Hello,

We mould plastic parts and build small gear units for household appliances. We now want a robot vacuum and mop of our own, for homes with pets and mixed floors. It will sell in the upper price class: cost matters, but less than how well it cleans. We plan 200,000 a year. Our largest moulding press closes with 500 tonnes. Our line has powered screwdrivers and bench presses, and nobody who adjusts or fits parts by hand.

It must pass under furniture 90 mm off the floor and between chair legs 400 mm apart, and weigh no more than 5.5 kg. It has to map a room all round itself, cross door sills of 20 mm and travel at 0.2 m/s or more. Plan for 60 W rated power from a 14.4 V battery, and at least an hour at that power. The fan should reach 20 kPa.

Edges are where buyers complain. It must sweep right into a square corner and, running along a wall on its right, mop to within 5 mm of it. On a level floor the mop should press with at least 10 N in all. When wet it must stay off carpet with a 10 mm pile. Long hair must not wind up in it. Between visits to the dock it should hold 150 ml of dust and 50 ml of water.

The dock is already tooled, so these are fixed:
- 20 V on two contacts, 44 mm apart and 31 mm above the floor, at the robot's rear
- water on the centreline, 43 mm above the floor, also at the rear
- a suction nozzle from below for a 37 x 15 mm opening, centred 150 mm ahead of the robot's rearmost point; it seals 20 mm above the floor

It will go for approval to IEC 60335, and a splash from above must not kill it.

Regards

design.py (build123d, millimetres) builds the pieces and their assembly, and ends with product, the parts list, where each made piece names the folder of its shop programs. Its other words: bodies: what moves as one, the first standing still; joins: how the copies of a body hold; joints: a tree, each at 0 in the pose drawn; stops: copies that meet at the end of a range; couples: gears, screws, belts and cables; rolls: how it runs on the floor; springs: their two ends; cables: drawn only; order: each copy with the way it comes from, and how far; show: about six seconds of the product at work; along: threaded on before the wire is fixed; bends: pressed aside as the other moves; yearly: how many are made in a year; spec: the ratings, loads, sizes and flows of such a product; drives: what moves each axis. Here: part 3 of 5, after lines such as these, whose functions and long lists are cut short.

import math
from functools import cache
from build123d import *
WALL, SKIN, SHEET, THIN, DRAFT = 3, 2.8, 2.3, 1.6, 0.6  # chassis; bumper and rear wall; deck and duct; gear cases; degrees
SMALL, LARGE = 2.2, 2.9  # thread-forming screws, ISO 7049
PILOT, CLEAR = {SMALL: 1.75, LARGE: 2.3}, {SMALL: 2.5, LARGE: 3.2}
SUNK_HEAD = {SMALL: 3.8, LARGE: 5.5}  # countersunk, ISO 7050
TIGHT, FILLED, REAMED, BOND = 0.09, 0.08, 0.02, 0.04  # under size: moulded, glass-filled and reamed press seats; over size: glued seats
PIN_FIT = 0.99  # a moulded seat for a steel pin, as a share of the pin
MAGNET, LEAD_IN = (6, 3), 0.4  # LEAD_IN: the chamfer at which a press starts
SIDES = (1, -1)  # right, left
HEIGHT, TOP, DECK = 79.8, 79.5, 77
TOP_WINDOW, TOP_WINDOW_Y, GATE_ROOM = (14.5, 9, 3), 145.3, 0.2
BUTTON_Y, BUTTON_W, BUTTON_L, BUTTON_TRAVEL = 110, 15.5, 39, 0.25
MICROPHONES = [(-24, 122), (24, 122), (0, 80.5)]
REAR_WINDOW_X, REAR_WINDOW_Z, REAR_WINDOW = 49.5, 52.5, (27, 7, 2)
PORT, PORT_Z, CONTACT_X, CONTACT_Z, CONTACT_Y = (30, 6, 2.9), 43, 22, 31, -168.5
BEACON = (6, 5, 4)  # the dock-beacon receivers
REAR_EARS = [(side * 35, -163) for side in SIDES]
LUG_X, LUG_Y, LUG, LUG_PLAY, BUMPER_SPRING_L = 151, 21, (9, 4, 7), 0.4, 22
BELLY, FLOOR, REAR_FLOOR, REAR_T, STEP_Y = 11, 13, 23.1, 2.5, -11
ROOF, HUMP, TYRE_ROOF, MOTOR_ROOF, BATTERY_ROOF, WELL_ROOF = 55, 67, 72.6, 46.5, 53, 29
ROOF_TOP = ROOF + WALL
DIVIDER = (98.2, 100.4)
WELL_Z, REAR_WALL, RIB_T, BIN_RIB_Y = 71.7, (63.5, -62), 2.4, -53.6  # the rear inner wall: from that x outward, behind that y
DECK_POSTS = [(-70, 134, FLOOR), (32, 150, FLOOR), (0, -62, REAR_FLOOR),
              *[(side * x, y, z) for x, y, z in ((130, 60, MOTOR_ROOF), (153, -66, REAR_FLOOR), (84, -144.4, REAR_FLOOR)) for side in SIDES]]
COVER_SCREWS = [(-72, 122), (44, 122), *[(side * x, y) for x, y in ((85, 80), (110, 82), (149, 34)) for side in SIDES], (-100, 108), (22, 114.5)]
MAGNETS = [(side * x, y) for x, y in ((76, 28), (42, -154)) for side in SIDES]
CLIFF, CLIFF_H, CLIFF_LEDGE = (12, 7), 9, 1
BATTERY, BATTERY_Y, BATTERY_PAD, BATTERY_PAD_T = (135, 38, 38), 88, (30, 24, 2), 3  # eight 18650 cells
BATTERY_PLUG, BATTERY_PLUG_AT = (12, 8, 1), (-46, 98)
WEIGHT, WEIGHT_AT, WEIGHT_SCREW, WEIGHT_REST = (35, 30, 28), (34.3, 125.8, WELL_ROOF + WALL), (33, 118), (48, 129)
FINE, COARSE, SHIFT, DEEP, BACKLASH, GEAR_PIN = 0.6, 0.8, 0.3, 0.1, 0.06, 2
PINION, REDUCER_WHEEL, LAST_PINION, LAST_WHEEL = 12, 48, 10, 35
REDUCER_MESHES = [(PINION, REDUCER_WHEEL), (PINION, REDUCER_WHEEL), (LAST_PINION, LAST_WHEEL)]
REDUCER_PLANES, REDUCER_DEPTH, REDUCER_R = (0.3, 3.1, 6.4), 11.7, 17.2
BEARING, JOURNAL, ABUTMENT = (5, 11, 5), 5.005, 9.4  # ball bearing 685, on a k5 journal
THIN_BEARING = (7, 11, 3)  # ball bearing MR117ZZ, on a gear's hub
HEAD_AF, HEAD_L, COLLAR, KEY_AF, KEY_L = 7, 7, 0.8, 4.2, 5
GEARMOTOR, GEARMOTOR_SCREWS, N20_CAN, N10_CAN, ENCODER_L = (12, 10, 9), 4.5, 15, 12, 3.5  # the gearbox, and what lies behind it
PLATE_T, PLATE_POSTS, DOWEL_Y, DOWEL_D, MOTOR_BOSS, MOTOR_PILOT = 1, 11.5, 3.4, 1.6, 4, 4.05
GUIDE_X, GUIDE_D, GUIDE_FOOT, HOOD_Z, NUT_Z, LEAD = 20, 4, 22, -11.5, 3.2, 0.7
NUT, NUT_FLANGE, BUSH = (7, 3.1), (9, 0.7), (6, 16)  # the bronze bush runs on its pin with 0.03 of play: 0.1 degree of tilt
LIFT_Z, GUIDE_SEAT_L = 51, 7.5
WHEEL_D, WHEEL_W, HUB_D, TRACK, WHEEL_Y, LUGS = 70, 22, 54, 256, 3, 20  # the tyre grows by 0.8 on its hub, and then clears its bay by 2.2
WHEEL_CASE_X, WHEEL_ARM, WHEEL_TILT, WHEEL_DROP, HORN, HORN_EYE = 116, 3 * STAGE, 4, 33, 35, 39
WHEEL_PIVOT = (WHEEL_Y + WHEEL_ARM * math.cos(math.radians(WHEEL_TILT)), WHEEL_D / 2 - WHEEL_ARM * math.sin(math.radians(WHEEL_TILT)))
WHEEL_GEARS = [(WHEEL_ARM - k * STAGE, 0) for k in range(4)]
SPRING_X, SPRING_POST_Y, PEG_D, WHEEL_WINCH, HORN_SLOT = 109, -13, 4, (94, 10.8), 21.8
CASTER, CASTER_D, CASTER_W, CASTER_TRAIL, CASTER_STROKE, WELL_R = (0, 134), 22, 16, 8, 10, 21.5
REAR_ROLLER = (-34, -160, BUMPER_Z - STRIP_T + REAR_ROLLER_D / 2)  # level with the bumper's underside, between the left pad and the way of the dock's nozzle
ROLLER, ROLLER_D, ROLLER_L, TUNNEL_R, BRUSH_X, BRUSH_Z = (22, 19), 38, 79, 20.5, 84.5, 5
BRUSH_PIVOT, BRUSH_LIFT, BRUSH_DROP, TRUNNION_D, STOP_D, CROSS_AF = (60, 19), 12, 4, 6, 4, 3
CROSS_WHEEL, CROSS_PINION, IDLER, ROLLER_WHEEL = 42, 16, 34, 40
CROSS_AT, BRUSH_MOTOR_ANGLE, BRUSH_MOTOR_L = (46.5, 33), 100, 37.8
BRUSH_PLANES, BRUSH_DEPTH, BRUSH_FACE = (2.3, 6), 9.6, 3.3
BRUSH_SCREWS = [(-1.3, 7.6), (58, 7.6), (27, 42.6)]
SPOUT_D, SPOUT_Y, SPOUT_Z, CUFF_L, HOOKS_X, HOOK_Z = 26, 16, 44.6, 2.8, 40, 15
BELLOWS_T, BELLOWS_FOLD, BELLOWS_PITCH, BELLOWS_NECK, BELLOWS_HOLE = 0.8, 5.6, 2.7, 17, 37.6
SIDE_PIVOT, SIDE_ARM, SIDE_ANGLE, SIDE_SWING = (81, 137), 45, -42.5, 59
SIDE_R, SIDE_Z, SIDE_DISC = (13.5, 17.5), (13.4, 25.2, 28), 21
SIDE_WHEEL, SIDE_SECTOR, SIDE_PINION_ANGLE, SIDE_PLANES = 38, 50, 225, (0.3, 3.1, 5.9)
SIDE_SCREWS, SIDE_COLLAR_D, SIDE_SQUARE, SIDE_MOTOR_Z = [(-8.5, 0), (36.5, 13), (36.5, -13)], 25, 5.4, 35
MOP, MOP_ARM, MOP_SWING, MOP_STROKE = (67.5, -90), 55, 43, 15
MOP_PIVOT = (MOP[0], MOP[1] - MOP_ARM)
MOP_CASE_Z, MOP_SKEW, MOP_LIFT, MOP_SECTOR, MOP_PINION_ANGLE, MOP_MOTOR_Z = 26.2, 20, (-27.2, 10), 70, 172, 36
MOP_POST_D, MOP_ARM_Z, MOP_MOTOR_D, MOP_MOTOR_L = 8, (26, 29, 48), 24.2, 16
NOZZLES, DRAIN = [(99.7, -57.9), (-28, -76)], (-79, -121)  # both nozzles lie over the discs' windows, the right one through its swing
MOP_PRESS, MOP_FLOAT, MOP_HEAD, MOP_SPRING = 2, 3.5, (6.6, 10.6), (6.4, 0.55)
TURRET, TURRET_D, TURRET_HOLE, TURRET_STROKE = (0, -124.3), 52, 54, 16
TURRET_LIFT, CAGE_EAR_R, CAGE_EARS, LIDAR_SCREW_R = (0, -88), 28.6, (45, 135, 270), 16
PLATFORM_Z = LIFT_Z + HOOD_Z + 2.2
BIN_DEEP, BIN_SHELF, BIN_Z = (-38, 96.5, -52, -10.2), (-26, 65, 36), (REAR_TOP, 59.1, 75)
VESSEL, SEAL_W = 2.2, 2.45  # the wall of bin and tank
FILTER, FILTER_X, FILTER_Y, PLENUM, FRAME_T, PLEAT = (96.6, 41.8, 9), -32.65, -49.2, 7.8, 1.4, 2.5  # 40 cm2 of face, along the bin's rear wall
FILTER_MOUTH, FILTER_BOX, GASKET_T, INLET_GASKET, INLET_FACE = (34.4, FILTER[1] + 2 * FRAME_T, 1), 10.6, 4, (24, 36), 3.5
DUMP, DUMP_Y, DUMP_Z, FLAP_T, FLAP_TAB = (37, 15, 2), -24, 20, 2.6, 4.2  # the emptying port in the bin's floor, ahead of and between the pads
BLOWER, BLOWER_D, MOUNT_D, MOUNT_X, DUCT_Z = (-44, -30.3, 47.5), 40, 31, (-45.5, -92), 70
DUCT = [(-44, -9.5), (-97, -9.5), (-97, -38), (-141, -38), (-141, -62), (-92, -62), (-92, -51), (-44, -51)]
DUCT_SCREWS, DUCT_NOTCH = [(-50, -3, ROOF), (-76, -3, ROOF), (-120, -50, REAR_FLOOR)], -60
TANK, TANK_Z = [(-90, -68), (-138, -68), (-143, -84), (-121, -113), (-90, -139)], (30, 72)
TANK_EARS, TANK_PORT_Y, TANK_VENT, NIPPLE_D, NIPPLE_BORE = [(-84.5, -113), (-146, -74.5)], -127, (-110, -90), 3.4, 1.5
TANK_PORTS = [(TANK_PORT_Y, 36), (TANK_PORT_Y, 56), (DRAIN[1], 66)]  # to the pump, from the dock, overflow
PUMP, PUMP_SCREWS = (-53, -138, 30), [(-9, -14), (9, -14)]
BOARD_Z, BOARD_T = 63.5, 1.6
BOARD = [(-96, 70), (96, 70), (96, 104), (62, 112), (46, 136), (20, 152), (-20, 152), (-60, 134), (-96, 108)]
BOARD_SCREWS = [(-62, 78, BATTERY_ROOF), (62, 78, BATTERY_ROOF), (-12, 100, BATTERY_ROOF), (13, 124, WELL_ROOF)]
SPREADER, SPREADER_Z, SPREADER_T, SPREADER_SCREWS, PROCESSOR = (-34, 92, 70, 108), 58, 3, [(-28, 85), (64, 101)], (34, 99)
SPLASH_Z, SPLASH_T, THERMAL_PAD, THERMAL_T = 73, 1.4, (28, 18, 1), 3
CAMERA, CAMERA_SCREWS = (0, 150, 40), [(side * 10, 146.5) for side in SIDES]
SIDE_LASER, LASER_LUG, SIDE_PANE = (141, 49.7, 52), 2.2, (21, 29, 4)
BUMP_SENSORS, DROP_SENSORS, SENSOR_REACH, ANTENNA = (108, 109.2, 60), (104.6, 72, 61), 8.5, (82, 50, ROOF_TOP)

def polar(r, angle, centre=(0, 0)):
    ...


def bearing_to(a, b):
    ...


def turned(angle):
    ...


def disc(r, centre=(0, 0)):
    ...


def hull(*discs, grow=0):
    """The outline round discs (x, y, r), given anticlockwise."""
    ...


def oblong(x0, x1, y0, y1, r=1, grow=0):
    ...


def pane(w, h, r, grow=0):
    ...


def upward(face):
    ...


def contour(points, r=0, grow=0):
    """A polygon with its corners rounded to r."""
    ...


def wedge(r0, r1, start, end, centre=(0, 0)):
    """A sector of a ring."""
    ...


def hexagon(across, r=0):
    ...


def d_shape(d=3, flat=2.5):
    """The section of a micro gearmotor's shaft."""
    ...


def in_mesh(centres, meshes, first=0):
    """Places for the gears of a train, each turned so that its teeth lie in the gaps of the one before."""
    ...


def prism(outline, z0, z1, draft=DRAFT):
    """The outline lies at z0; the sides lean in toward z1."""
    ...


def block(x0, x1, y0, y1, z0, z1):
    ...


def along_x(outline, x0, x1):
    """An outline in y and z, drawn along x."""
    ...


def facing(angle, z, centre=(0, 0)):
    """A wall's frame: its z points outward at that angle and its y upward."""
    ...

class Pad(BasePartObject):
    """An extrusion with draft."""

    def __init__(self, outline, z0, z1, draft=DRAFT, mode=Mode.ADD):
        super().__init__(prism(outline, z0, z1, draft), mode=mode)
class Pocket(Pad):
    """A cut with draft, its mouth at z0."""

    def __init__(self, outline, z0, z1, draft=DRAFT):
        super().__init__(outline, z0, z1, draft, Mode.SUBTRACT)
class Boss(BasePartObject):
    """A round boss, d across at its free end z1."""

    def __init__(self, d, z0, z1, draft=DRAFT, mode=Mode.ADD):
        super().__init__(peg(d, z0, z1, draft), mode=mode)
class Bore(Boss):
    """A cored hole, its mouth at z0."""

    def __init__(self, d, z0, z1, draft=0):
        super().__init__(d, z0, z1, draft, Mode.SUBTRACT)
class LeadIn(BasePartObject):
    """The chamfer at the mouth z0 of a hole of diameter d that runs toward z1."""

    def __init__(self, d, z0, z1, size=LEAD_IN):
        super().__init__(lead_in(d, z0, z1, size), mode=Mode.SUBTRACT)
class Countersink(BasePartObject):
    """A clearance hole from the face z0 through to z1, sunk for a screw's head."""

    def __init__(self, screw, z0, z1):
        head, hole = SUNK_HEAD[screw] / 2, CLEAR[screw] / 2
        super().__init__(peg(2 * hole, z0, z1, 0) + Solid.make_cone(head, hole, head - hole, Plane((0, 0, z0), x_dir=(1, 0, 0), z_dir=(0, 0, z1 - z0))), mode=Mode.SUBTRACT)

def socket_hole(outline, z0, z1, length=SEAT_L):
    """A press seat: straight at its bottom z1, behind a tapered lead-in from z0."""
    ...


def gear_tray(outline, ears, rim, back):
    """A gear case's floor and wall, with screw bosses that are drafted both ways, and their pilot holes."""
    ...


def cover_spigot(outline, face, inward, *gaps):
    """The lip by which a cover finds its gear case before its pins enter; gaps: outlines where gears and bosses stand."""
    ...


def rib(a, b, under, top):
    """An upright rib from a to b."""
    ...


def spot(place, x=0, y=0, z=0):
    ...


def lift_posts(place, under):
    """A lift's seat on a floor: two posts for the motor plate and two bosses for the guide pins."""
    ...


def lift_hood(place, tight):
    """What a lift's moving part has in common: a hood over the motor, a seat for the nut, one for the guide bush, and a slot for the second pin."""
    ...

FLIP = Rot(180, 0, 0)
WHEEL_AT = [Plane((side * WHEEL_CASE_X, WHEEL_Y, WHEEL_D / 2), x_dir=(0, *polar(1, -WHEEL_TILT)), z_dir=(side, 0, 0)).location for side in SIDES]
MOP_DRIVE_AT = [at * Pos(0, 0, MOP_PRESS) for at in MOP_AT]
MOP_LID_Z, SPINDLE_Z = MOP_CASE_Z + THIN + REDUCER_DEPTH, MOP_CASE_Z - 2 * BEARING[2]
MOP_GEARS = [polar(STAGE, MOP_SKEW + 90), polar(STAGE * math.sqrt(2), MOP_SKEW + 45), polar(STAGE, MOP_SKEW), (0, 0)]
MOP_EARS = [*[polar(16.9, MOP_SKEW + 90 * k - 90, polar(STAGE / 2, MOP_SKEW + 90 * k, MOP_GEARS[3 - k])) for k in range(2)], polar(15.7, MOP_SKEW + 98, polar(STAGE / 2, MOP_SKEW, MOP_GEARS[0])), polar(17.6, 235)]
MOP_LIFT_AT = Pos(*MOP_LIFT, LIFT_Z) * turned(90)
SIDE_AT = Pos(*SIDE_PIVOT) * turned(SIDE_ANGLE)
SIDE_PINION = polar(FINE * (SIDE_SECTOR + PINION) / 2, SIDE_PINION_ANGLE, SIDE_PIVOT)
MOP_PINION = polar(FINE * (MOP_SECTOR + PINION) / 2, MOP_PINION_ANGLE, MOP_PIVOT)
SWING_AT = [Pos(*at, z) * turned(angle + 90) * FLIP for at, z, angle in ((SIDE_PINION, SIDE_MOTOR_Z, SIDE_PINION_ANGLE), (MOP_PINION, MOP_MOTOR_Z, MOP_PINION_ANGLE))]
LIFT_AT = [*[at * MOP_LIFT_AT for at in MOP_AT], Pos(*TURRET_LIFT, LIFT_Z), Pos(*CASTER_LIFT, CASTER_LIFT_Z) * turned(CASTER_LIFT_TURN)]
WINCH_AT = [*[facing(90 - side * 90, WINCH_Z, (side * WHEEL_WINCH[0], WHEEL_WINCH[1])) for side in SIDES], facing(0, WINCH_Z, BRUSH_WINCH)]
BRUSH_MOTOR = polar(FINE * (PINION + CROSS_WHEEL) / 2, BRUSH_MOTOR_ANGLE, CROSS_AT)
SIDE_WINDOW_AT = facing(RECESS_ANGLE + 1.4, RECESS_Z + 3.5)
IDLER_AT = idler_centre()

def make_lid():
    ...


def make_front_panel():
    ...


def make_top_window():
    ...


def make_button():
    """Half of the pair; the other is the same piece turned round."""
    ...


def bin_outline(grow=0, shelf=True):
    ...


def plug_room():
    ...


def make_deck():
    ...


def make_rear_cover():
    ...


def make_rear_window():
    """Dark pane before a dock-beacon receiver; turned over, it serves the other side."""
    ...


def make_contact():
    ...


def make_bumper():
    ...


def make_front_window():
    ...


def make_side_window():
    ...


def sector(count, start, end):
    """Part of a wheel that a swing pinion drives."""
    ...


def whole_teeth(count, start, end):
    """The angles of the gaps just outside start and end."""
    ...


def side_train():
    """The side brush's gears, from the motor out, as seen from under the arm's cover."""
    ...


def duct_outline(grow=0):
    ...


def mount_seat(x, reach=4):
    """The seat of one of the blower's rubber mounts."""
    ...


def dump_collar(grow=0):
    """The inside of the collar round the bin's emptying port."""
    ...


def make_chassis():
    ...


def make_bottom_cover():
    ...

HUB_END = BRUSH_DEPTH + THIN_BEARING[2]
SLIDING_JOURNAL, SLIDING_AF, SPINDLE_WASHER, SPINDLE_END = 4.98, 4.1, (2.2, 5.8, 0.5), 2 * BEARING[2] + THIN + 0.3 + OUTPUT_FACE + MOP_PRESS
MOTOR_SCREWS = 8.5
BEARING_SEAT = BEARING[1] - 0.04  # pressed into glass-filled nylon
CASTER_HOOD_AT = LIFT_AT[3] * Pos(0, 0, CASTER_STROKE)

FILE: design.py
def brush_outlines(with_motor, grow=0):
    """A brush gear case's outline and its lobe for the motor, in the product's y and z."""
    rear, front, top = [(*at, 3.2) for at in BRUSH_SCREWS]
    lobe = [hull((*CROSS_AT, 12), (*BRUSH_MOTOR, 13.2), grow=grow)] if with_motor else []
    return [hull(rear, front, (*BRUSH_PIVOT, 4.6), (*CROSS_AT, 15.2), top, (16.5, 26, 16.8), grow=grow), *lobe]


def brush_motor_screws():
    return [polar(8, BRUSH_MOTOR_ANGLE + side * 90, BRUSH_MOTOR) for side in SIDES]


def brush_case(with_motor):
    with BuildPart() as case:
        for outline in brush_outlines(with_motor):
            Pad(outline, BRUSH_DEPTH, 0)
        for outline in brush_outlines(with_motor, -THIN):
            Pocket(outline, BRUSH_DEPTH, THIN)
        with Locations(*BRUSH_SCREWS):
            Boss(4.6, THIN, BRUSH_DEPTH)
            Bore(CLEAR[SMALL], 0, BRUSH_DEPTH, DRAFT)
        with Locations(ROLLER):
            Boss(BEARING[1] + 3.4, THIN, BRUSH_PLANES[1] - 0.1)
            Bore(BEARING_SEAT, 0, BEARING[2])
            LeadIn(BEARING_SEAT, 0, BEARING[2])
            Bore(8.6, 0, BRUSH_DEPTH)
        with Locations(IDLER_AT):
            Boss(3.8, THIN, BRUSH_PLANES[1] - 0.2)
            Bore(GEAR_PIN * PIN_FIT, BRUSH_DEPTH, 0.8)
        with Locations(CROSS_AT):
            Boss(9.6, THIN, BRUSH_PLANES[0] - 0.35 if with_motor else BRUSH_PLANES[1] - 1.05)
            Bore(7, 0, BRUSH_PLANES[1], DRAFT)  # a labyrinth round the hub
        if with_motor:
            with Locations(BRUSH_MOTOR):
                Bore(10.1, 0, THIN)
            with Locations(*brush_motor_screws()):
                Bore(2.8, 0, THIN)
            mirror(about=Plane.XZ, mode=Mode.REPLACE)
    return case.part


def brush_cover(with_motor):
    out = BRUSH_DEPTH + THIN
    with BuildPart() as cover:
        for outline in brush_outlines(with_motor):
            Pad(outline, BRUSH_DEPTH, out, 0)
        with Locations(BRUSH_PIVOT):
            Boss(8.6, out, DIVIDER[0] - BRUSH_X - 0.4, 0)
            Boss(TRUNNION_D, out, DIVIDER[1] - BRUSH_X - 0.1, 0)
            Bore(2.8, BRUSH_DEPTH, out + 2)
        with Locations(ROLLER, CROSS_AT):  # seats of the outer bearings
            Boss(THIN_BEARING[1] + 3.2, out, DIVIDER[0] - BRUSH_X - 0.55, 1)
            Bore(THIN_BEARING[1] - 0.04, BRUSH_DEPTH, HUB_END)
            LeadIn(THIN_BEARING[1] - 0.04, BRUSH_DEPTH, HUB_END)
            Bore(THIN_BEARING[1] - 1.4, BRUSH_DEPTH, HUB_END + 2)
        with Locations(IDLER_AT):
            Boss(STOP_D, out, DIVIDER[1] - BRUSH_X - 0.1, 0)  # the stop peg
            Bore(GEAR_PIN + 0.05, BRUSH_DEPTH, out - 0.35)
            LeadIn(GEAR_PIN + 0.05, BRUSH_DEPTH, out, 0.3)
        with Locations(*BRUSH_SCREWS):
            Countersink(SMALL, out, BRUSH_DEPTH)
        if with_motor:
            mirror(about=Plane.XZ, mode=Mode.REPLACE)
    return cover.part


@cache
def make_right_brush_case():
    return brush_case(False)


@cache
def make_left_brush_case():
    return brush_case(True)


@cache
def make_right_brush_cover():
    return brush_cover(False)


@cache
def make_left_brush_cover():
    return brush_cover(True)


CORE_D = 20


@cache
def make_roller_core():
    """Its driven end lies at z = 0; it tapers toward the gap in the middle."""
    with BuildPart() as core:
        Boss(CORE_D, 0, ROLLER_L)
        Bore(CORE_D - 5.4, ROLLER_L, HEAD_L + 2, 0.5)
        Bore(CORE_D - 3.6, 0, HEAD_L, 1)
        Boss(11.8, HEAD_L, 0, 1)
        add(socket_hole(hexagon(HEAD_AF - TIGHT), 0, HEAD_L), mode=Mode.SUBTRACT)
        with PolarLocations(0, 3):  # three jaws: the roller comes off by hand
            Pocket(oblong(2, 7, -0.65, 0.65, 0.2), 0, HEAD_L, 1)
    return core.part


def roller_sleeve(hand):
    """Four spiral fins lead hair to the gap between the half rollers."""
    with BuildPart() as sleeve:
        Boss(CORE_D + 3.6, 0, ROLLER_L)
        fin = Pos(0, 0, 2.2) * Solid.extrude_linear_with_rotation(contour([(11, -0.9), (ROLLER_D / 2, -0.6), (ROLLER_D / 2, 0.6), (11, 0.9)]), (0, 0, 0), (0, 0, ROLLER_L - 2.2), hand * 50)
        with PolarLocations(0, 4):
            add(fin)
        Boss(CORE_D - 0.5, 0, ROLLER_L, mode=Mode.SUBTRACT)  # stretched onto the core
    return sleeve.part


@cache
def make_right_roller():
    return roller_sleeve(1)


@cache
def make_left_roller():
    return roller_sleeve(-1)


def bellows_wall():
    """The middle of the bellows' wall, as radius and height: cuff, two folds under the roof, and a neck through it."""
    r = SPOUT_D / 2 + 1.6 + BELLOWS_T / 2
    folds = [(r + BELLOWS_FOLD * (k % 4 in (1, 2)), SPOUT_Z + 1 + k // 2 * BELLOWS_PITCH) for k in range(8)]
    return [(r, SPOUT_Z - CUFF_L), *folds, (r, ROOF + 0.3), (BELLOWS_NECK, ROOF_TOP + BELLOWS_T / 2)]


@cache
def make_bellows():
    """Of 40 Shore A, so that the brush sinks by its weight. Its folds are pinched through the roof, its cuff is stretched over the spout
    and its flange lies on the chassis, both bonded; the bead, close to the hole's edge, presses under the bin."""
    r, flange, face, crest = BELLOWS_NECK, BELLOWS_HOLE / 2 + 3, ROOF_TOP + BELLOWS_T, BIN_Z[1] + 0.4
    with BuildPart() as bellows:
        with BuildSketch(Plane.XZ):
            with BuildLine():
                FilletPolyline(*bellows_wall(), radius=0.9)
            trace(line_width=BELLOWS_T)
            Polygon((r - 0.4, ROOF_TOP), (flange, ROOF_TOP), (flange, face), (r + 1.4, face), (r + 0.6, crest), (r - 0.4, crest), align=None)
        revolve(axis=Axis.Z)
    return bellows.part


# ---------------------------------------------------------------- mop drives and turret


def mop_outline(grow=0):
    motor, first, second, out = MOP_GEARS
    return hull((*out, REDUCER_R), (*second, REDUCER_R), (*first, REDUCER_R), (*motor, 12.6), grow=grow)


def mop_motor_screws():
    return [polar(MOTOR_SCREWS, MOP_SKEW + side * 90, MOP_GEARS[0]) for side in SIDES]


@cache
def make_mop_case():
    _, first, second, _ = MOP_GEARS
    floor = MOP_CASE_Z + THIN
    with BuildPart() as case:
        add(gear_tray(mop_outline, MOP_EARS, MOP_LID_Z, MOP_CASE_Z))
        Boss(BEARING[1] + 4, MOP_CASE_Z, MOP_CASE_Z - 2 * BEARING[2], 1)
        with Locations(first):
            Boss(4.4, floor, MOP_LID_Z - REDUCER_PLANES[2])
        with Locations(first, second):
            Boss(5, MOP_CASE_Z, MOP_CASE_Z - 0.3, 20)
            Bore(GEAR_PIN * PIN_FIT, MOP_LID_Z, MOP_CASE_Z + 0.6)
        for mouth, bottom in ((SPINDLE_Z, SPINDLE_Z + BEARING[2]), (floor, floor - BEARING[2])):
            Bore(BEARING_SEAT, mouth, bottom)
            LeadIn(BEARING_SEAT, mouth, bottom)
        Bore(ABUTMENT, SPINDLE_Z + BEARING[2], floor - BEARING[2], 2)
    return case.part


@cache
def make_mop_lid():
    motor, first, second, _ = MOP_GEARS
    top = MOP_LID_Z + THIN
    bodies, holes = lift_hood(MOP_LIFT_AT, FILLED)
    with BuildPart() as lid:
        Pad(mop_outline(), MOP_LID_Z, top, 0)
        Pad(oblong(MOP_LIFT[0], -8, MOP_LIFT[1] - 17, MOP_LIFT[1] + 17), MOP_LID_Z, top, 0)
        add(bodies)
        for y in (-5, 1):
            Pad(oblong(MOP_LIFT[0], -8 + (y > 0) * -8, y - 0.8, y + 0.8, 0.3), top, top + 9)
        with Locations(*MOP_EARS):
            Boss(5, MOP_LID_Z, top, 0)
            Bore(CLEAR[SMALL], MOP_LID_Z, top)
        with Locations(second):
            Boss(4.4, MOP_LID_Z, MOP_LID_Z - REDUCER_PLANES[1] + 0.2, 0)
        with Locations(first, second):
            Boss(4.4, top, top + 0.7, 10)
            Bore(GEAR_PIN + 0.05, MOP_CASE_Z, top - 0.25)
        for at, mouth in ((first, MOP_LID_Z), (second, MOP_LID_Z - REDUCER_PLANES[1] + 0.2)):
            with Locations(at):
                LeadIn(GEAR_PIN + 0.05, mouth, top, 0.3)
        add(cover_spigot(mop_outline, MOP_LID_Z, -1, turned(MOP_SKEW) * oblong(-40, 40, 7, 50), *[disc(4.2, at) for at in MOP_EARS]))
        Boss(3, MOP_LID_Z, SPINDLE_Z + SPINDLE_END + SPINDLE_WASHER[2] + 1.6 + MOP_FLOAT - MOP_PRESS + 0.02, 0)  # the spindle's upper stop
        with Locations(motor):
            Bore(6.5, MOP_LID_Z, top)
        with Locations(*mop_motor_screws()):
            Bore(2.2, MOP_LID_Z, top)
        add(holes, mode=Mode.SUBTRACT)
        with Locations(MOP_LIFT_AT * Pos(GUIDE_X, 0)):  # the bush's seat has draft up to its last 6.5
            Bore(BUSH[0] - FILLED, HOOD_Z, HOOD_Z + BUSH[1] - 6.5, DRAFT)
    return lid.part


@cache
def make_mop_arm():
    """x runs from its pivot to the spindle."""
    under, top, hub = MOP_ARM_Z
    seat, mesh = Pos(MOP_ARM, 0) * MOP_LIFT_AT, MOP_PINION_ANGLE - 90
    bodies, holes = lift_posts(seat, under)
    x, y, _ = spot(seat)
    with BuildPart() as arm:
        Pad(hull((0, 0, 7), (x - 3, 2, 7.4)), under, top, 1)
        Pad(oblong(x - 7.5, x + 7.5, y - GUIDE_X - 4.6, y + GUIDE_X + 4.6, 4.5), under, top, 1)
        Pad(sector(MOP_SECTOR, *whole_teeth(MOP_SECTOR, mesh - 6, mesh + MOP_SWING + 6)), under, top, 0)
        Boss(13, top, hub)
        Pad(oblong(5, x - 6.2, -1, 1, 0.3), top, top + 8)
        wall = [(x + u, y + v) for u, v in ((2, -21), (7.3, -13), (7.3, 13), (2, 21), (-2, 21), (-7.3, 13), (-7.3, -13), (-2, -21))]  # ties the guides' bosses together
        add(prism(contour(wall), top, top + 8) - prism(contour(wall, 0, -1.5), top + 8, top) - block(x - 9, x, y - 6.6, y + 6.6, top, top + 9))
        add(bodies)
        add([*holes, seat * prism(oblong(-6.5, 6.5, -5.5, 8.6), under - LIFT_Z, top - LIFT_Z, 1)], mode=Mode.SUBTRACT)
        Bore(MOP_POST_D + 0.2, under, hub, 0.5)
    return arm.part


@cache
def make_turret_carrier():
    level = LIFT_Z + HOOD_Z
    bodies, holes = lift_hood(LIFT_AT[2], REAMED)
    with BuildPart() as carrier:
        Pad(hull((*TURRET, TURRET_D / 2), (15, TURRET_LIFT[1] - 2, 4), (-15, TURRET_LIFT[1] - 2, 4)), level, PLATFORM_Z, 0)
        add(bodies)
        add([rib((side * 16, TURRET_LIFT[1] - 6), (side * 16, TURRET_LIFT[1] - 13), level + 1, level + 11) for side in SIDES])
        with Locations(*[polar(CAGE_EAR_R, angle, TURRET) for angle in CAGE_EARS]):
            Boss(6.4, level, PLATFORM_Z, 0)
            Boss(4.6, level, level - 4)
            Bore(PILOT[SMALL], PLATFORM_Z, level - 4)
        with Locations(TURRET):
            Bore(14, level, PLATFORM_Z)
            with PolarLocations(LIDAR_SCREW_R, 3, 90):
                Bore(2.8, level, PLATFORM_Z)
        add(holes, mode=Mode.SUBTRACT)
    return carrier.part


# ---------------------------------------------------------------- bin, blower duct and tank


def bin_outlet():
    return along_x(disc(11.5, BLOWER[1:]), BIN_DEEP[0] + 3.2, -70)


FILTER_Z, FILTER_END = BIN_Z[0] + VESSEL + FILTER_MOUTH[1] / 2, FILTER_X + FILTER_BOX + FILTER[0] + 2 * FRAME_T
FILTER_FACE = FILTER_Y + FRAME_T + PLENUM + FILTER[2]
FILTER_AT = facing(90, FILTER_Z, (FILTER_END - FRAME_T - FILTER[0] / 2, FILTER_Y))
MOUTH_AT = facing(0, FILTER_Z, (FILTER_X, FILTER_Y + FILTER_MOUTH[0] / 2))


@cache
def make_bin():
    (_, _, y0, y1), (bottom, shelf, top) = BIN_DEEP, BIN_Z
    with BuildPart() as tub:
        Pad(bin_outline(), top, bottom)
        chamfer(tub.edges().group_by(Axis.Z)[0], 1.5)
        Pocket(oblong(-60, 120, y1 - 0.8, 60), bottom - 1, shelf)
        Pocket(bin_outline(-VESSEL), top, shelf + VESSEL)
        Pocket(Pos(0, -0.15) * bin_outline(-VESSEL - 0.35, False), shelf + VESSEL + 1, bottom + VESSEL, 0.5)
        with Locations((0, SPOUT_Y)):
            Boss(SPOUT_D + 5.2, shelf + 1, shelf + 5)  # a lip keeps the dust in
            Bore(SPOUT_D + 2.4, shelf, shelf + 5, DRAFT)
        Pad(oblong(FILTER_END + 0.05, FILTER_END + 2, y0 + 1, FILTER_FACE + 2, 0.3), bottom + 1, shelf, 0.5)  # these hold the filter against its gasket
        Pad(oblong(FILTER_END - 2, FILTER_END + 2, FILTER_FACE + 0.1, FILTER_FACE + 2, 0.3), bottom + 1, shelf, 0.5)
        Pad(dump_collar(1.5), bottom + 0.5, DUMP_Z)  # the dock's nozzle seals on this collar
        Pocket(dump_collar(), DUMP_Z, bottom)
        with Locations((0, DUMP_Y)):
            Pocket(pane(*DUMP), bottom, bottom + VESSEL, 1)
        add(bin_outlet(), mode=Mode.SUBTRACT)
    return tub.part


def filter_outlet(reach=0):
    """The room in the filter frame's end, and its opening to the room behind the pleats."""
    w, h, _ = FILTER_MOUTH
    box = prism(oblong(1.6 - w / 2, w / 2 - 2.4, 2.4 - h / 2, h / 2 - 2.4), -reach, FILTER_BOX - 1.6, 0.5 * (not reach))
    return MOUTH_AT * (box + prism(oblong(1.7 - w / 2, FRAME_T + PLENUM + 0.3 - w / 2, 2.6 - h / 2, h / 2 - 2.6), 1, FILTER_BOX + 2 * FRAME_T + 0.5, 0.5))


@cache
def make_filter_frame():
    """The pleat pack is potted into its face; the clean air runs behind the pack and leaves by its end."""
    w, h, t = FILTER
    depth = FILTER_FACE - FILTER_Y
    with BuildPart() as frame:
        with Locations(FILTER_AT):
            Pad(pane(w + 2 * FRAME_T, h + 2 * FRAME_T, 1), 0, depth, 0.5)
        with Locations(facing(90, FILTER_Z, (FILTER_X, FILTER_Y))):
            Pad(oblong(-FILTER_BOX - 1, 0, -FILTER_MOUTH[1] / 2, FILTER_MOUTH[1] / 2, 0.5), 0, FILTER_MOUTH[0], 0.5)
        with Locations(FILTER_AT):
            Pocket(pane(w + 0.2, h + 0.2, 0.5), depth, depth - t, 0.5)
            Pocket(pane(w - 2 * FRAME_T, h - 2 * FRAME_T, 0.5), depth - t, FRAME_T, 0.5)
        add(filter_outlet(), mode=Mode.SUBTRACT)
    return frame.part


SEAL_H, FILTER_GASKET = 2.4, ((FILTER_MOUTH[0] - 0.6, FILTER_MOUTH[1], 2), (FILTER_MOUTH[0] - 8.6, FILTER_MOUTH[1] - 8, 2))


def seal_seat():
    return bin_outline(-VESSEL - 0.8 * SEAL_W)


@cache
def make_bin_seal():
    """Squeezed by a fifth between the lid's tongue and the bin's wall, it also holds the lid on."""
    top = BIN_Z[2]
    with BuildPart() as seal:
        Pad(bin_outline(0.2 * SEAL_W - VESSEL), top, top - SEAL_H, 15)
        Pocket(seal_seat(), top, top - SEAL_H, 0)
    return seal.part


@cache
def make_filter_gasket():
    with BuildPart() as gasket:
        Pad(pane(*FILTER_GASKET[0]), 0, GASKET_T, 0)
        Pocket(pane(*FILTER_GASKET[1]), 0, GASKET_T, 0)
    return gasket.part


@cache
def make_inlet_gasket():
    with BuildPart() as gasket:
        Boss(INLET_GASKET[1], 0, GASKET_T, 0)
        Bore(INLET_GASKET[0], 0, GASKET_T)
    return gasket.part


@cache
def make_bin_lid():
    top = BIN_Z[2]
    with BuildPart() as lid:
        Pad(bin_outline(), top, top + 1.8, 0)
        with BuildSketch(Plane.XY.offset(top)):
            add(seal_seat())
            add(bin_outline(-VESSEL - 0.8 * SEAL_W - 1.3), mode=Mode.SUBTRACT)
        extrude(amount=-SEAL_H)
        with Locations((22, -15), (46, -15)):  # finger wells
            Pad(pane(16, 24, 6, THIN), top, top - 9.6, 2)
            Pocket(pane(16, 24, 6), top + 1.8, top - 8, 2)
    return lid.part


@cache
def make_bin_flap():
    """It lies under the port, its rim pressed on the bin's floor: the blower draws it tight, and the dock's suction swings it down.
    Its tab is bonded to the bin; it is moulded 15 degrees further shut than it is drawn."""
    w, h, r = DUMP
    hinge = -h / 2 - 1.8
    with BuildPart() as flap:
        Pad(pane(w, h, r, 1.8), 0.1, -FLAP_T, 1)
        Pad(oblong(-w / 2, w / 2, hinge - FLAP_TAB, hinge + 1, 0.5), 0, -0.8, 0)
    return flap.part


@cache
def make_inlet_mount():
    """Holds the blower's nose and carries the gasket for the bin; z runs toward the bin."""
    with BuildPart() as mount:
        Boss(MOUNT_D, -6, INLET_FACE, 0)
        Boss(INLET_GASKET[1], SHEET, INLET_FACE, 0)
        Bore(25.4, -6, 0)
        Bore(22, 0, INLET_FACE)
    return mount.part


@cache
def make_tail_mount():
    with BuildPart() as mount:
        Boss(MOUNT_D, -4, 4, 0)
        Bore(25.4, -4, 4)
    return mount.part


@cache
def make_duct_lid():
    with BuildPart() as lid:
        Pad(duct_outline(SHEET - 0.3), DUCT_Z, DUCT_Z + 2, 0)
        Pocket(oblong(-150, -112.2, WHEEL_Y - 40.3, 0), DUCT_Z, DUCT_Z + 2, 0)  # clears the tyre's housing
        for x, y, _ in DUCT_SCREWS[:2]:
            Pad(hull((x, y, 3.5), (x, y - 7, 4.5)), DUCT_Z, DUCT_Z + 2, 0)
        for x, half in ((DUCT[0][0] + 1.1, MOUNT_D / 2 - 0.2), (MOUNT_X[1], 12)):  # tongues that press the mounts into their seats
            add(prism(oblong(x - 1, x + 1, BLOWER[1] - half, BLOWER[1] + half, 0.4), DUCT_Z, BLOWER[2] + 6, 0.5) - mount_seat(x))
        with Locations(*[at[:2] for at in DUCT_SCREWS]):
            Bore(CLEAR[SMALL], DUCT_Z, DUCT_Z + 2)
    return lid.part


def tank_outline(grow=0):
    return contour(TANK, 4, grow)


@cache
def make_tank():
    base, top = TANK_Z[0] + THIN, TANK_Z[1]
    ports = [facing(0, z, (TANK[0][0], y)) for y, z in TANK_PORTS]
    with BuildPart() as tank:
        Pad(tank_outline(), base, top)
        with Locations(*ports):  # the tubes' bore of 2 is stretched over these; the relief valve keeps the tank under 0.1 bar
            Boss(NIPPLE_D, -1.2, 6)
        Pocket(tank_outline(-VESSEL), base, top - VESSEL)
        with Locations(*ports):
            Bore(NIPPLE_BORE, 6, -3)
        with Locations(TANK_VENT):
            Bore(2, top, top - VESSEL)
    return tank.part


@cache
def make_tank_floor():
    base = TANK_Z[0]
    with BuildPart() as floor:
        Pad(tank_outline(), base, base + THIN, 0)
        for x, y in TANK_EARS:
            Pad(hull((x, y, 3), (x + (9 if x < -100 else -9), y, 4)), base, base + THIN, 0)
        with BuildSketch(Plane.XY.offset(base + THIN)):  # the tongue of the welded joint
            add(tank_outline(-VESSEL - 0.05))
            add(tank_outline(-VESSEL - 1.2), mode=Mode.SUBTRACT)
        extrude(amount=1.5)
        with Locations(*TANK_EARS):
            Bore(CLEAR[SMALL], base, base + THIN)
    return floor.part


@cache
def make_board():
    with BuildPart() as board:
        Pad(contour(BOARD), 0, BOARD_T, 0)
        with Locations(*[at[:2] for at in BOARD_SCREWS]):
            Bore(2.7, 0, BOARD_T)
    return board.part


@cache
def make_heat_spreader():
    with BuildPart() as plate:
        Pad(oblong(*SPREADER, 3), 0, SPREADER_T, 0)
        with Locations(*SPREADER_SCREWS):
            Bore(SPREADER_T, 0, SPREADER_T)
        with Locations(*[at[:2] for at in BOARD_SCREWS[1:3]]):
            Bore(6, 0, SPREADER_T)
    return plate.part


@cache
def make_thermal_pad():
    with BuildPart() as pad:
        Pad(pane(*THERMAL_PAD), 0, THERMAL_T, 0)
    return pad.part


@cache
def make_splash_cover():
    top, board = SPLASH_Z + SPLASH_T, BOARD_Z + BOARD_T
    with BuildPart() as cover:
        Pad(contour(BOARD, 2, -0.6), SPLASH_Z, top, 0)
        with Locations(*[at[:2] for at in BOARD_SCREWS]):
            Boss(7.6, SPLASH_Z, board)
            Bore(4.8, top, board + SPLASH_T, DRAFT)
            Bore(CLEAR[SMALL], top, board)
        with Locations(*MICROPHONES):  # sound tubes
            Boss(6.6, SPLASH_Z, board + 2.2)
            Bore(4.4, top, board, DRAFT)
        with Locations(*[(0, BUTTON_Y + side * BUTTON_L / 4) for side in SIDES]):
            Bore(4.4, top, SPLASH_Z)
        with Locations((0, TOP_WINDOW_Y)):  # for the range sensor's lead
            Pocket(pane(7, 3.4, 0.5), top, SPLASH_Z, 0)
        Pocket(plug_room(), top, SPLASH_Z, 0)
    return cover.part


@cache
def make_counterweight():
    with BuildPart() as weight:
        Box(*WEIGHT, align=(Align.CENTER, Align.CENTER, Align.MIN))
        with Locations((WEIGHT_SCREW[0] - WEIGHT_AT[0], WEIGHT_SCREW[1] - WEIGHT_AT[1])):
            Bore(3.3, 0, WEIGHT[2])
    return weight.part


@cache
def make_battery_pad():
    with BuildPart() as pad:
        Pad(pane(*BATTERY_PAD), 0, BATTERY_PAD_T, 0)
    return pad.part


def spring_tube(outer, wire, length):
    with BuildPart() as spring:
        Boss(outer, 0, length, 0)
        Bore(outer - 2 * wire, 0, length)
    return spring.part


WHEEL_SPRING_L = WHEEL_PIVOT[0] - SPRING_POST_Y - PEG_D - 0.2
MOP_SPRING_L = SPINDLE_Z + MOP_PRESS - MOP_HEAD[1]
BUMPER_SPRING, WHEEL_SPRING = (6, 0.5), (7.5, 0.7)  # outside diameter, wire


@cache
def make_bumper_spring():
    return spring_tube(*BUMPER_SPRING, BUMPER_SPRING_L - 0.1)


@cache
def make_wheel_spring():
    return spring_tube(*WHEEL_SPRING, WHEEL_SPRING_L)


@cache
def make_mop_spring():
    return spring_tube(*MOP_SPRING, MOP_SPRING_L)


# ---------------------------------------------------------------- bought parts


@cache
def make_screw(d, length, pointed=True):
    """A cross-recessed pan head screw: ISO 7049 for plastics, or ISO 7045."""
    head, height = {1.6: (3.2, 1.3), 2: (4, 1.6), 2.5: (5, 2.1), SMALL: (4.2, 1.8), LARGE: (5.5, 2.4)}[d]
    tip = [(0.1 * d, -length), (d / 2, 0.8 * d - length)] if pointed else [(0.38 * d, -length), (d / 2, 0.12 * d - length)]
    with BuildPart() as screw:
        with BuildSketch(Plane.XZ):
            Polygon((0, -length), *tip, (d / 2, 0), (head / 2, 0), (head / 2, height / 2), (head / 3.1, height), (0, height), align=None)
        revolve(axis=Axis.Z)
        with Locations((0, 0, height), Pos(0, 0, height) * turned(90)):
            Box(head / 2, head / 8, height, mode=Mode.SUBTRACT)
    return screw.part


@cache
def make_washer_screw():
    with BuildPart() as screw:
        add(make_screw(SMALL, 6.5))
        Boss(7, 0, 0.5, 0)
    return screw.part


def lead_socket(place, pins):
    """A unit's own keyed socket (JST SH) for its branch of the loom; z runs out of its mouth, which lies at 0."""
    return place * (prism(pane(pins + 2, 2.9, 0.3), -4, 0, 0) - prism(pane(pins + 0.8, 1.7, 0.2), -2.8, 0, 0) - block(-1, 1, 0, 2, -2.8, 0))


def motor_socket(d, length):
    return facing(-90, 2.5 - length) * Pos(0, 0, d / 2 + 3)


def gearmotor_socket(can):
    """It stands on the encoder's board: the N20's faces +x, the N10's faces the front, on the +y side."""
    w, h, gears = GEARMOTOR
    return facing(0, 1.45 - gears - can) * Pos(0, 0, w / 2 + 3) if can == N20_CAN else Pos(0, h / 2 + 1.4, 3.2 - gears - can)


POSITION_SOCKET, BUMP_SOCKET = (Pos(x, 0, 7) * turned(90) for x in (4.6, 4.4))
CLIFF_SOCKET, BEACON_SOCKET, LIDAR_SOCKET, PUMP_SOCKET = Pos(0, 0, CLIFF_H + 3), Pos(0, 0, BEACON[2] + 3), FLIP * Pos(0, 0, 3), facing(0, 12, (18, 8))


@cache
def make_sunk_screw(d, length):
    """A countersunk screw for plastics, ISO 7050; its flat face lies at z = 0."""
    head = SUNK_HEAD[d] / 2
    with BuildPart() as screw:
        with BuildSketch(Plane.XZ):
            Polygon((0, -length), (0.1 * d, -length), (d / 2, 0.8 * d - length), (d / 2, d / 2 - head), (head, 0), (0, 0), align=None)
        revolve(axis=Axis.Z)
        with Locations(turned(0), turned(90)):
            Box(head, head / 4, head, mode=Mode.SUBTRACT)
    return screw.part


@cache
def make_pin(d, length):
    """ISO 2338; where a pin has a knurled end, the knurl is not drawn."""
    with BuildPart() as pin:
        Boss(d, 0, length, 0)
        chamfer(pin.edges().filter_by(GeomType.CIRCLE), d / 10)
    return pin.part


@cache
def make_ring(inside, outside, height):
    """A washer, a bearing's ring, a nut, or with no bore a magnet."""
    with BuildPart() as ring:
        Boss(outside, 0, height, 0)
        if inside:
            Bore(inside, 0, height)
    return ring.part


@cache
def make_motor(d, length, boss, shaft, screws, thread, flats=0, encoder=False, pins=0):
    """A motor's can; its front lies at z = 0, its screws on y."""
    with BuildPart() as motor:
        Boss(d, 0, -length, 0)
        chamfer(motor.edges().group_by(Axis.Z)[0], 1.2)
        if flats:
            Pad(pane(flats, 2 * d, 1), 0, -length, 0, Mode.INTERSECT)
        Boss(boss, 0, 1.5, 0)
        if encoder:
            Boss(16, -length, -length - 1.2, 0)
            Boss(9, -length, -length - 3.2, 0)
        if pins:
            add(lead_socket(motor_socket(d, length), pins))
        Bore(shaft + 0.06, 1.5, -length + 2)
        Bore(0.55 * d, -4, -length + 4)
        with Locations((0, screws), (0, -screws)):
            Bore(thread, 0, -3)
    return motor.part

@cache
def make_rotor(d, length, shaft, out):
    with BuildPart() as rotor:
        Boss(shaft, -length + 2.1, out, 0)
        Boss(0.55 * d - 0.6, -4.1, -length + 4.1, 0)
    return rotor.part


@cache
def make_gearmotor(can):
    """A micro metal gearmotor with the Hall encoder on its tail; the front lies at z = 0."""
    w, h, gears = GEARMOTOR
    tail, (way, across, reach) = -gears - can, (0, h, w / 2 + 3) if can == N20_CAN else (90, w, h / 2 + 3)
    with BuildPart() as motor:
        Pad(pane(w, h, 0.5), 0, -gears, 0)
        Pad(upward((disc(w / 2) & pane(20, h, 1)).faces()[0]), -gears, tail, 0)
        Pad(turned(way) * oblong(3 - reach, reach, -across / 2, across / 2, 0.5), tail, tail - 1, 0)  # the encoder's board, on the motor's tags
        Boss(7.6, tail, tail - ENCODER_L, 0)  # its magnet
        add(lead_socket(gearmotor_socket(can), 6))
        Boss(MOTOR_BOSS, 0, 0.8, 0)
        Bore(3.06, 0.8, -2)
        Bore(6.6, -2, -4.6)
        with Locations((GEARMOTOR_SCREWS, 0), (-GEARMOTOR_SCREWS, 0)):
            Bore(1.6, 0, -2)
    return motor.part


@cache
def make_gearmotor_shaft():
    with BuildPart() as shaft:
        Boss(6.2, -2.1, -4.5, 0)
        Boss(3, -3, 1, 0)
        Pad(d_shape(), 1, 10, 0)
    return shaft.part


@cache
def make_lift_nut():
    """Its flange lies under z = 0."""
    with BuildPart() as nut:
        Boss(NUT[0], 0, NUT[1], 0)
        Boss(NUT_FLANGE[0], 0, -NUT_FLANGE[1], 0)
        Bore(4, NUT[1], -NUT_FLANGE[1])
    return nut.part


@cache
def make_lead_screw(length):
    with BuildPart() as shaft:
        Boss(6.2, -2.1, -4.5, 0)
        Boss(3, -3, 1, 0)
        Boss(4, 1, length, 0)
    return shaft.part


@cache
def make_blower():
    """z runs toward the bin; the air leaves through slots round the motor."""
    with BuildPart() as blower:
        Boss(26, 0, -52, 0)
        Boss(BLOWER_D, -6, -36, 0)
        chamfer(blower.edges().filter_by(GeomType.CIRCLE).sort_by(SortBy.RADIUS)[-2:], 2)
        Bore(22, 0, -9)
        Bore(36, -9, -24)
        Bore(4.06, -24, -40)
        Bore(14, -28, -38)
        with PolarLocations(0, 6):
            Pocket(wedge(13.5, 17.5, -24, 24), -24, -37, 0)
    return blower.part


@cache
def make_impeller():
    with BuildPart() as impeller:
        Boss(34, -21, -23, 0)
        Boss(4, -12, -39.9, 0)
        Boss(13, -28.1, -37.9, 0)
        with PolarLocations(0, 9):
            Pad(wedge(11, 12, -10, 65, (5, -3)), -22, -11, 0)
    return impeller.part


LIDAR_BASE = 18


@cache
def make_lidar():
    with BuildPart() as base:
        Boss(44, 0, LIDAR_BASE, 0)
        Bore(12.06, LIDAR_BASE, 10)
        Bore(20, 6, 10)
        with PolarLocations(LIDAR_SCREW_R, 3, 90):
            Bore(2.5, 0, 5)
        add(lead_socket(LIDAR_SOCKET, 4))
    return base.part


@cache
def make_scanner():
    with BuildPart() as head:
        Boss(42, LIDAR_BASE + 0.5, LIDAR_BASE + 15, 0)
        Boss(12, LIDAR_BASE + 1, 8, 0)
        Boss(19, 6.1, 9.9, 0)
        with Locations(*[facing(-90, LIDAR_BASE + 8, (x, 0)) for x in (-7, 7)]):
            Bore(9, 22, 16)  # emitter and receiver
    return head.part


@cache
def make_battery_plug():
    """The pack is pushed onto it from below; z = 0 is the underside of the bay's roof. Its blades are not drawn."""
    with BuildPart() as plug:
        Pad(pane(*BATTERY_PLUG, 1.5), FLOOR + BATTERY[2] - BATTERY_ROOF, 0, 0)
        Pad(pane(*BATTERY_PLUG), 0, 8, 0)
        for side in SIDES:
            y = side * BATTERY_PLUG[1] / 2
            add(along_x(contour([(y - side, WALL + 0.1), (y + side * 0.5, WALL + 0.1), (y - side, WALL + 5)]), -2, 2))
    return plug.part


@cache
def make_battery():
    with BuildPart() as pack:
        add(along_x(oblong(-BATTERY[1] / 2, BATTERY[1] / 2, 0, BATTERY[2], 8), -BATTERY[0] / 2, BATTERY[0] / 2))
    return pack.part


@cache
def make_filter():
    """A pack of pleated medium; z runs through it. The screen on its dust side is not drawn."""
    w, h, t = FILTER
    with BuildPart() as pack:
        Pad(pane(w, h, 0.5), 0, t, 0)
        for z0, z1, count in ((0, t - 0.6, 37), (t, 0.6, 38)):
            with GridLocations(PLEAT, 0, count, 1):
                Pocket(contour([(-0.35, 1.5 - h / 2), (0.35, 1.5 - h / 2), (0.35, h / 2 - 1.5), (-0.35, h / 2 - 1.5)]), z0, z1, 0)
    return pack.part


def module(outline, height, lugs, thick=1.5):
    """A boxed unit standing on z = 0, with screw lugs."""
    centre = outline.center()
    with BuildPart() as unit:
        Pad(outline, 0, height, 0)
        for at in lugs:
            Pad(hull((*at, 2.8), (*polar(5, bearing_to(at, tuple(centre)), at), 2.8)), 0, thick, 0)
        with Locations(*lugs):
            Bore(CLEAR[SMALL], 0, thick)
    return unit.part


@cache
def make_pump():
    with BuildPart() as pump:
        add(module(oblong(-17, 15, -10.5, 13.4, 0.8), 18, PUMP_SCREWS))
        with Locations(facing(180, TANK_PORTS[0][1] - PUMP[2], (-17, TANK_PORT_Y - PUMP[1])), (4, 5, 18), (10, 0, 18)):
            Boss(3, -1, 2, 0)
            with Locations((0, 0, 2)):  # barbs
                Cone(1.8, 1.25, 2, align=(Align.CENTER, Align.CENTER, Align.MIN))
        add(lead_socket(PUMP_SOCKET, 2))
    return pump.part


@cache
def make_camera():
    with BuildPart() as camera:
        add(module(oblong(-20, 20, 0, 13, 1.5), 16, [(x, y - CAMERA[1]) for x, y in CAMERA_SCREWS]))
        with Locations(*[facing(90, 8, (x, 13)) for x in (-13, 0, 13)]):
            Boss(8, -1, 1.5, 0)
    return camera.part


@cache
def make_side_laser():
    return module(oblong(3.5, 14, -12.7, -0.2, 1.5), 12, [(0, 0)], LASER_LUG)


@cache
def make_speaker():
    with BuildPart() as speaker:
        add(module(oblong(3, 11.5, -9, 19, 2), 28, [(0, 0)]))
        with Locations(facing(0, 14, (11.5, 5))):
            Bore(20, 0, -1.5)
    return speaker.part


@cache
def make_position_sensor():
    with BuildPart() as sensor:
        add(module(oblong(2.8, SENSOR_REACH, -3.5, 3.5, 0.5), 4, [(0, 0)]))
        add(lead_socket(POSITION_SOCKET, 3))
    return sensor.part


@cache
def make_bump_sensor():
    """A fork; its beam crosses the slot 9.7 from the screw."""
    with BuildPart() as sensor:
        add(module(oblong(2.8, 11.2, -4.4, 4.4, 0.5), 4, [(0, 0)]))
        Pocket(oblong(6.4, 13, -1.8, 1.8, 0.3), 0, 4, 0)
        add(lead_socket(BUMP_SOCKET, 3))
    return sensor.part


@cache
def make_flat_unit(w, h, t):
    """A sensor or an antenna that is stuck on by its back, z = 0."""
    with BuildPart() as unit:
        Pad(pane(w, h, 0.5), 0, t, 0)
    return unit.part


@cache
def make_relief_valve():
    """It is pushed onto the tank's overflow nipple, along z; its own barb points down."""
    with BuildPart() as valve:
        Boss(6.4, 2, DRAIN[0] - TANK[0][0] + 3, 0)
        with Locations(facing(-90, DRAIN[0] - TANK[0][0])):
            Boss(3, 0, 8, 0)
        Bore(NIPPLE_D, 2, 6.2)
    return valve.part


@cache
def make_cliff_sensor():
    with BuildPart() as sensor:
        Pad(pane(*CLIFF, 1), CLIFF_LEDGE, CLIFF_H, 0)
        add(lead_socket(CLIFF_SOCKET, 4))
    return sensor.part


@cache
def make_beacon_receiver():
    with BuildPart() as receiver:
        Pad(pane(*BEACON[:2], 0.5), 0, BEACON[2], 0)
        add(lead_socket(BEACON_SOCKET, 3))
    return receiver.part


@cache
def make_refill_valve():
    with BuildPart() as valve:
        Boss(5, 0, 6, 0)
        Boss(7, 5.3, 10, 0)
        with Locations(facing(0, 7.7)):
            Boss(3, 0, 8, 0)
        Bore(2, 0, 4)
    return valve.part


TACT_SWITCH_W = 6  # body, both ways
TACT_SWITCH_H = 5  # height of the button's top over the board
TACT_SWITCH_HB = 3.5  # height of the body over the board
TACT_SWITCH_BUTTON = 3.5  # button diameter
TACT_SWITCH_RIM = 5  # height of the button's round part; below H if a square head for a cap stands on it
TACT_SWITCH_SQ = 0.0  # side of the square head, 0 if none
TACT_SWITCH_PX = 8  # terminals apart along x, middle of hole or pad
TACT_SWITCH_PY = 4.5  # terminals apart along y
TACT_SWITCH_LEG = 0.7  # terminal width
TACT_SWITCH_PIN = 0  # terminal length below the board's top, 0 for surface mount
TACT_SWITCH_SPAN = 9  # width over the terminals


def make_tact_switch_body():
    side, pin = TACT_SWITCH_W / 2, TACT_SWITCH_PX / 2
    leg = [(side - 0.3, 1), (side - 0.3, 1.3), (side + 0.7, 1.3), (side + 0.7, 0.3), (TACT_SWITCH_SPAN / 2, 0.3), (TACT_SWITCH_SPAN / 2, 0), (side + 0.4, 0), (side + 0.4, 1)]
    if TACT_SWITCH_PIN:  # kinked, so that it holds in the board until it is soldered
        leg = [(side - 0.3, 1), (side - 0.3, 1.3), (pin + 0.15, 1.3), (pin + 0.15, 0), (TACT_SWITCH_SPAN / 2, -1), (pin + 0.15, -2), (pin + 0.1, -TACT_SWITCH_PIN),
               (pin - 0.1, -TACT_SWITCH_PIN), (pin - 0.15, -2), (TACT_SWITCH_SPAN / 2 - 0.3, -1), (pin - 0.15, 0), (pin - 0.15, 1)]
    with BuildPart() as body:
        with Locations((0, 0, (TACT_SWITCH_HB - 0.4) / 2)):
            Box(TACT_SWITCH_W, TACT_SWITCH_W, TACT_SWITCH_HB - 0.4)
        with Locations((0, 0, TACT_SWITCH_HB - 0.2)):
            Box(TACT_SWITCH_W - 0.3, TACT_SWITCH_W - 0.3, 0.4)  # the steel cover
        with Locations(*[(s * 0.38 * TACT_SWITCH_W, t * 0.38 * TACT_SWITCH_W, TACT_SWITCH_HB + 0.1) for s in (-1, 1) for t in (-1, 1)]):
            Cylinder(0.07 * TACT_SWITCH_W, 0.2)  # the pegs that rivet it on
        with Locations((0, 0, TACT_SWITCH_HB)):
            Cylinder(TACT_SWITCH_BUTTON / 2 + 0.1, 2.6, mode=Mode.SUBTRACT)
        for y in (-TACT_SWITCH_PY / 2, TACT_SWITCH_PY / 2):
            with BuildSketch(Plane.XZ.offset(y)):
                with BuildLine():
                    Polyline(*leg, close=True)
                make_face()
                mirror(about=Plane.YZ)
            extrude(amount=TACT_SWITCH_LEG / 2, both=True)
    return body.part


def make_tact_switch_button():
    with BuildPart() as button:
        with Locations((0, 0, TACT_SWITCH_HB - 0.8)):
            Cylinder(TACT_SWITCH_BUTTON / 2, TACT_SWITCH_RIM - TACT_SWITCH_HB + 0.8, align=(Align.CENTER, Align.CENTER, Align.MIN))
        chamfer(button.faces().sort_by(Axis.Z)[-1].edges(), 0.15)
        if TACT_SWITCH_SQ:
            with Locations((0, 0, (TACT_SWITCH_RIM + TACT_SWITCH_H) / 2)):
                Box(TACT_SWITCH_SQ, TACT_SWITCH_SQ, TACT_SWITCH_H - TACT_SWITCH_RIM)  # a cap presses onto it
    return button.part


# ---------------------------------------------------------------- assembly


def up(z):
    return Pos(0, 0, z)


def mirrored(points, side=-1):
    return [(x, side * y) for x, y in points]


def reducer(wall, centres):
    """Pinion, two clusters and output gear of a 56 : 1 train; wall has its z pointing into the case."""
    places = in_mesh(centres[::-1], [mesh[::-1] for mesh in REDUCER_MESHES[::-1]])[::-1]
    return [wall * at * up(plane) for at, plane in zip(places, (REDUCER_PLANES[0], *REDUCER_PLANES))]


def swing_pinion(arm_angle, pivot, centre, count):
    return in_mesh([pivot, centre], [(count, PINION)], arm_angle)[1]


REDUCERS = [*[reducer(at * up(-THIN) * FLIP, WHEEL_GEARS) for at in WHEEL_AT], *[reducer(at * up(MOP_LID_Z) * FLIP, mirrored(MOP_GEARS)) for at in MOP_DRIVE_AT]]
WHEEL_MOTOR_AT = [at * Pos(*WHEEL_GEARS[0]) * FLIP for at in WHEEL_AT]
MOP_MOTOR_AT = [at * Pos(*MOP_GEARS[0], MOP_LID_Z + THIN) * turned(MOP_SKEW) * FLIP for at in MOP_DRIVE_AT]
HUB_AT = [at * up(TRACK / 2 - WHEEL_CASE_X) for at in WHEEL_AT]
BRUSH_AT = [Plane((side * BRUSH_X, 0, 0), x_dir=(0, 1, 0), z_dir=(side, 0, 0)).location for side in SIDES]
BRUSH_TRAINS = [[at * gear for gear in in_mesh(mirrored([CROSS_AT, IDLER_AT, ROLLER], side), [(CROSS_PINION, IDLER), (IDLER, ROLLER_WHEEL)])] for at, side in zip(BRUSH_AT, SIDES)]
BRUSH_ROTOR_AT = BRUSH_AT[1] * in_mesh(mirrored([CROSS_AT, BRUSH_MOTOR]), [(CROSS_WHEEL, PINION)])[1]
BRUSH_MOTOR_AT = BRUSH_AT[1] * Pos(*mirrored([BRUSH_MOTOR])[0]) * turned(-BRUSH_MOTOR_ANGLE)
ROLLER_AT = [train[2] * up(-COLLAR) * FLIP for train in BRUSH_TRAINS]
BEARING_AT = [*[at * up(z) for at in WHEEL_AT for z in (-THIN, BEARING[2])], *[at * up(SPINDLE_Z + z) for at in MOP_DRIVE_AT for z in (0, BEARING[2] + THIN)], *[train[2] for train in BRUSH_TRAINS]]
SIDE_TRAIN, SIDE_MOTOR_AT, SIDE_COVER_T = side_train(), SIDE_AT * up(SIDE_Z[2]) * FLIP, SIDE_Z[2] - SIDE_Z[1]
SWING_SHAFT_AT = [swing_pinion(SIDE_ANGLE, SIDE_PIVOT, SIDE_PINION, SIDE_SECTOR) * up(SIDE_MOTOR_Z) * FLIP, swing_pinion(90, MOP_PIVOT, MOP_PINION, MOP_SECTOR) * up(MOP_MOTOR_Z) * FLIP]
PLATE_AT = [*LIFT_AT, *SWING_AT]
WINCH_MOTOR_AT = [at * turned(angle) for at, angle in zip(WINCH_AT, (0, 180, 0))]  # all sockets face forward
CASTER_AXLE_AT = Pos(CASTER[0], CASTER[1] - CASTER_TRAIL, CASTER_D / 2) * Rot(0, 90, 0)
REAR_ROLLER_AT = Pos(*REAR_ROLLER) * Rot(0, 90, 0)
BLOWER_AT = Pos(*BLOWER) * Rot(0, 90, 0)
BUTTON_AT = [Pos(0, BUTTON_Y) * turned(90 - side * 90) for side in SIDES]
SWITCH_AT = [at * Pos(0, BUTTON_L / 4, BOARD_Z + BOARD_T) for at in BUTTON_AT]
CONTACT_AT = [facing(90, CONTACT_Z, (side * (CONTACT_X - 11), CONTACT_Y)) * turned(90 + side * 90) for side in SIDES]
LIDAR_AT = Pos(*TURRET, PLATFORM_Z)
HORN_Z = WHEEL_PIVOT[1] + HORN
HOOD_AT = [*[at * up(MOP_PRESS) for at in LIFT_AT[:2]], LIFT_AT[2], CASTER_HOOD_AT]
THIN_BEARING_AT = [train[k] * up(BRUSH_DEPTH) for train in BRUSH_TRAINS for k in (0, 2)]
LEVEL_SENSOR_AT = facing(0, TANK_Z[0] + THIN, (TANK[0][0], -94)) * Rot(-DRAFT, 0, 0) * Pos(0, 20)

if __name__ == "__main__":
    small, large = make_screw(SMALL, 6.5), make_screw(LARGE, 9.5)
    gearmotor_case, gearmotor_shaft, switch, plunger = make_gearmotor(N20_CAN), make_gearmotor_shaft(), make_tact_switch_body(), make_tact_switch_button()
    assembly = Compound(children=[
        # body and skin
        Location() * make_chassis(),  # Chassis-1
        Location() * make_bottom_cover(),  # Bottom cover-1
        Location() * make_deck(),  # Deck-1
        Location() * make_rear_cover(),  # Rear cover-1
        Location() * make_front_panel(),  # Front panel-1
        Location() * make_lid(),  # Lid-1
        Pos(0, TOP_WINDOW_Y, DECK) * make_top_window(),  # Top window-1
        SIDE_WINDOW_AT * make_side_window(),  # Side window-1
        *[up(REAR_WINDOW_Z) * Rot(0, 90 - side * 90, 0) * make_rear_window() for side in SIDES],  # Rear window
        *[at * make_button() for at in BUTTON_AT],  # Button
        *[at * make_contact() for at in CONTACT_AT],  # Charging contact
        *[at * up(0.5) * make_screw(SMALL, 4.5) for at in CONTACT_AT],  # Contact screw
        *[Pos(*at, 32.2) * small for at in REAR_EARS],  # Rear cover screw
        *[Pos(*at, DECK - 2) * make_ring(0, *MAGNET) for at in MAGNETS],  # Lid magnet
        *[Pos(*at, DECK - 5.1) * make_ring(0, *MAGNET) for at in MAGNETS],  # Deck magnet
        *[Pos(*at[:2], WELL_Z + 2.2) * large for at in DECK_POSTS],  # Deck screw
        *[Pos(*at, BELLY) * FLIP * make_sunk_screw(LARGE, 9.5) for at in COVER_SCREWS],  # Bottom screw
        # bumper
        Location() * make_bumper(),  # Bumper-1
        Location() * make_front_window(),  # Front window-1
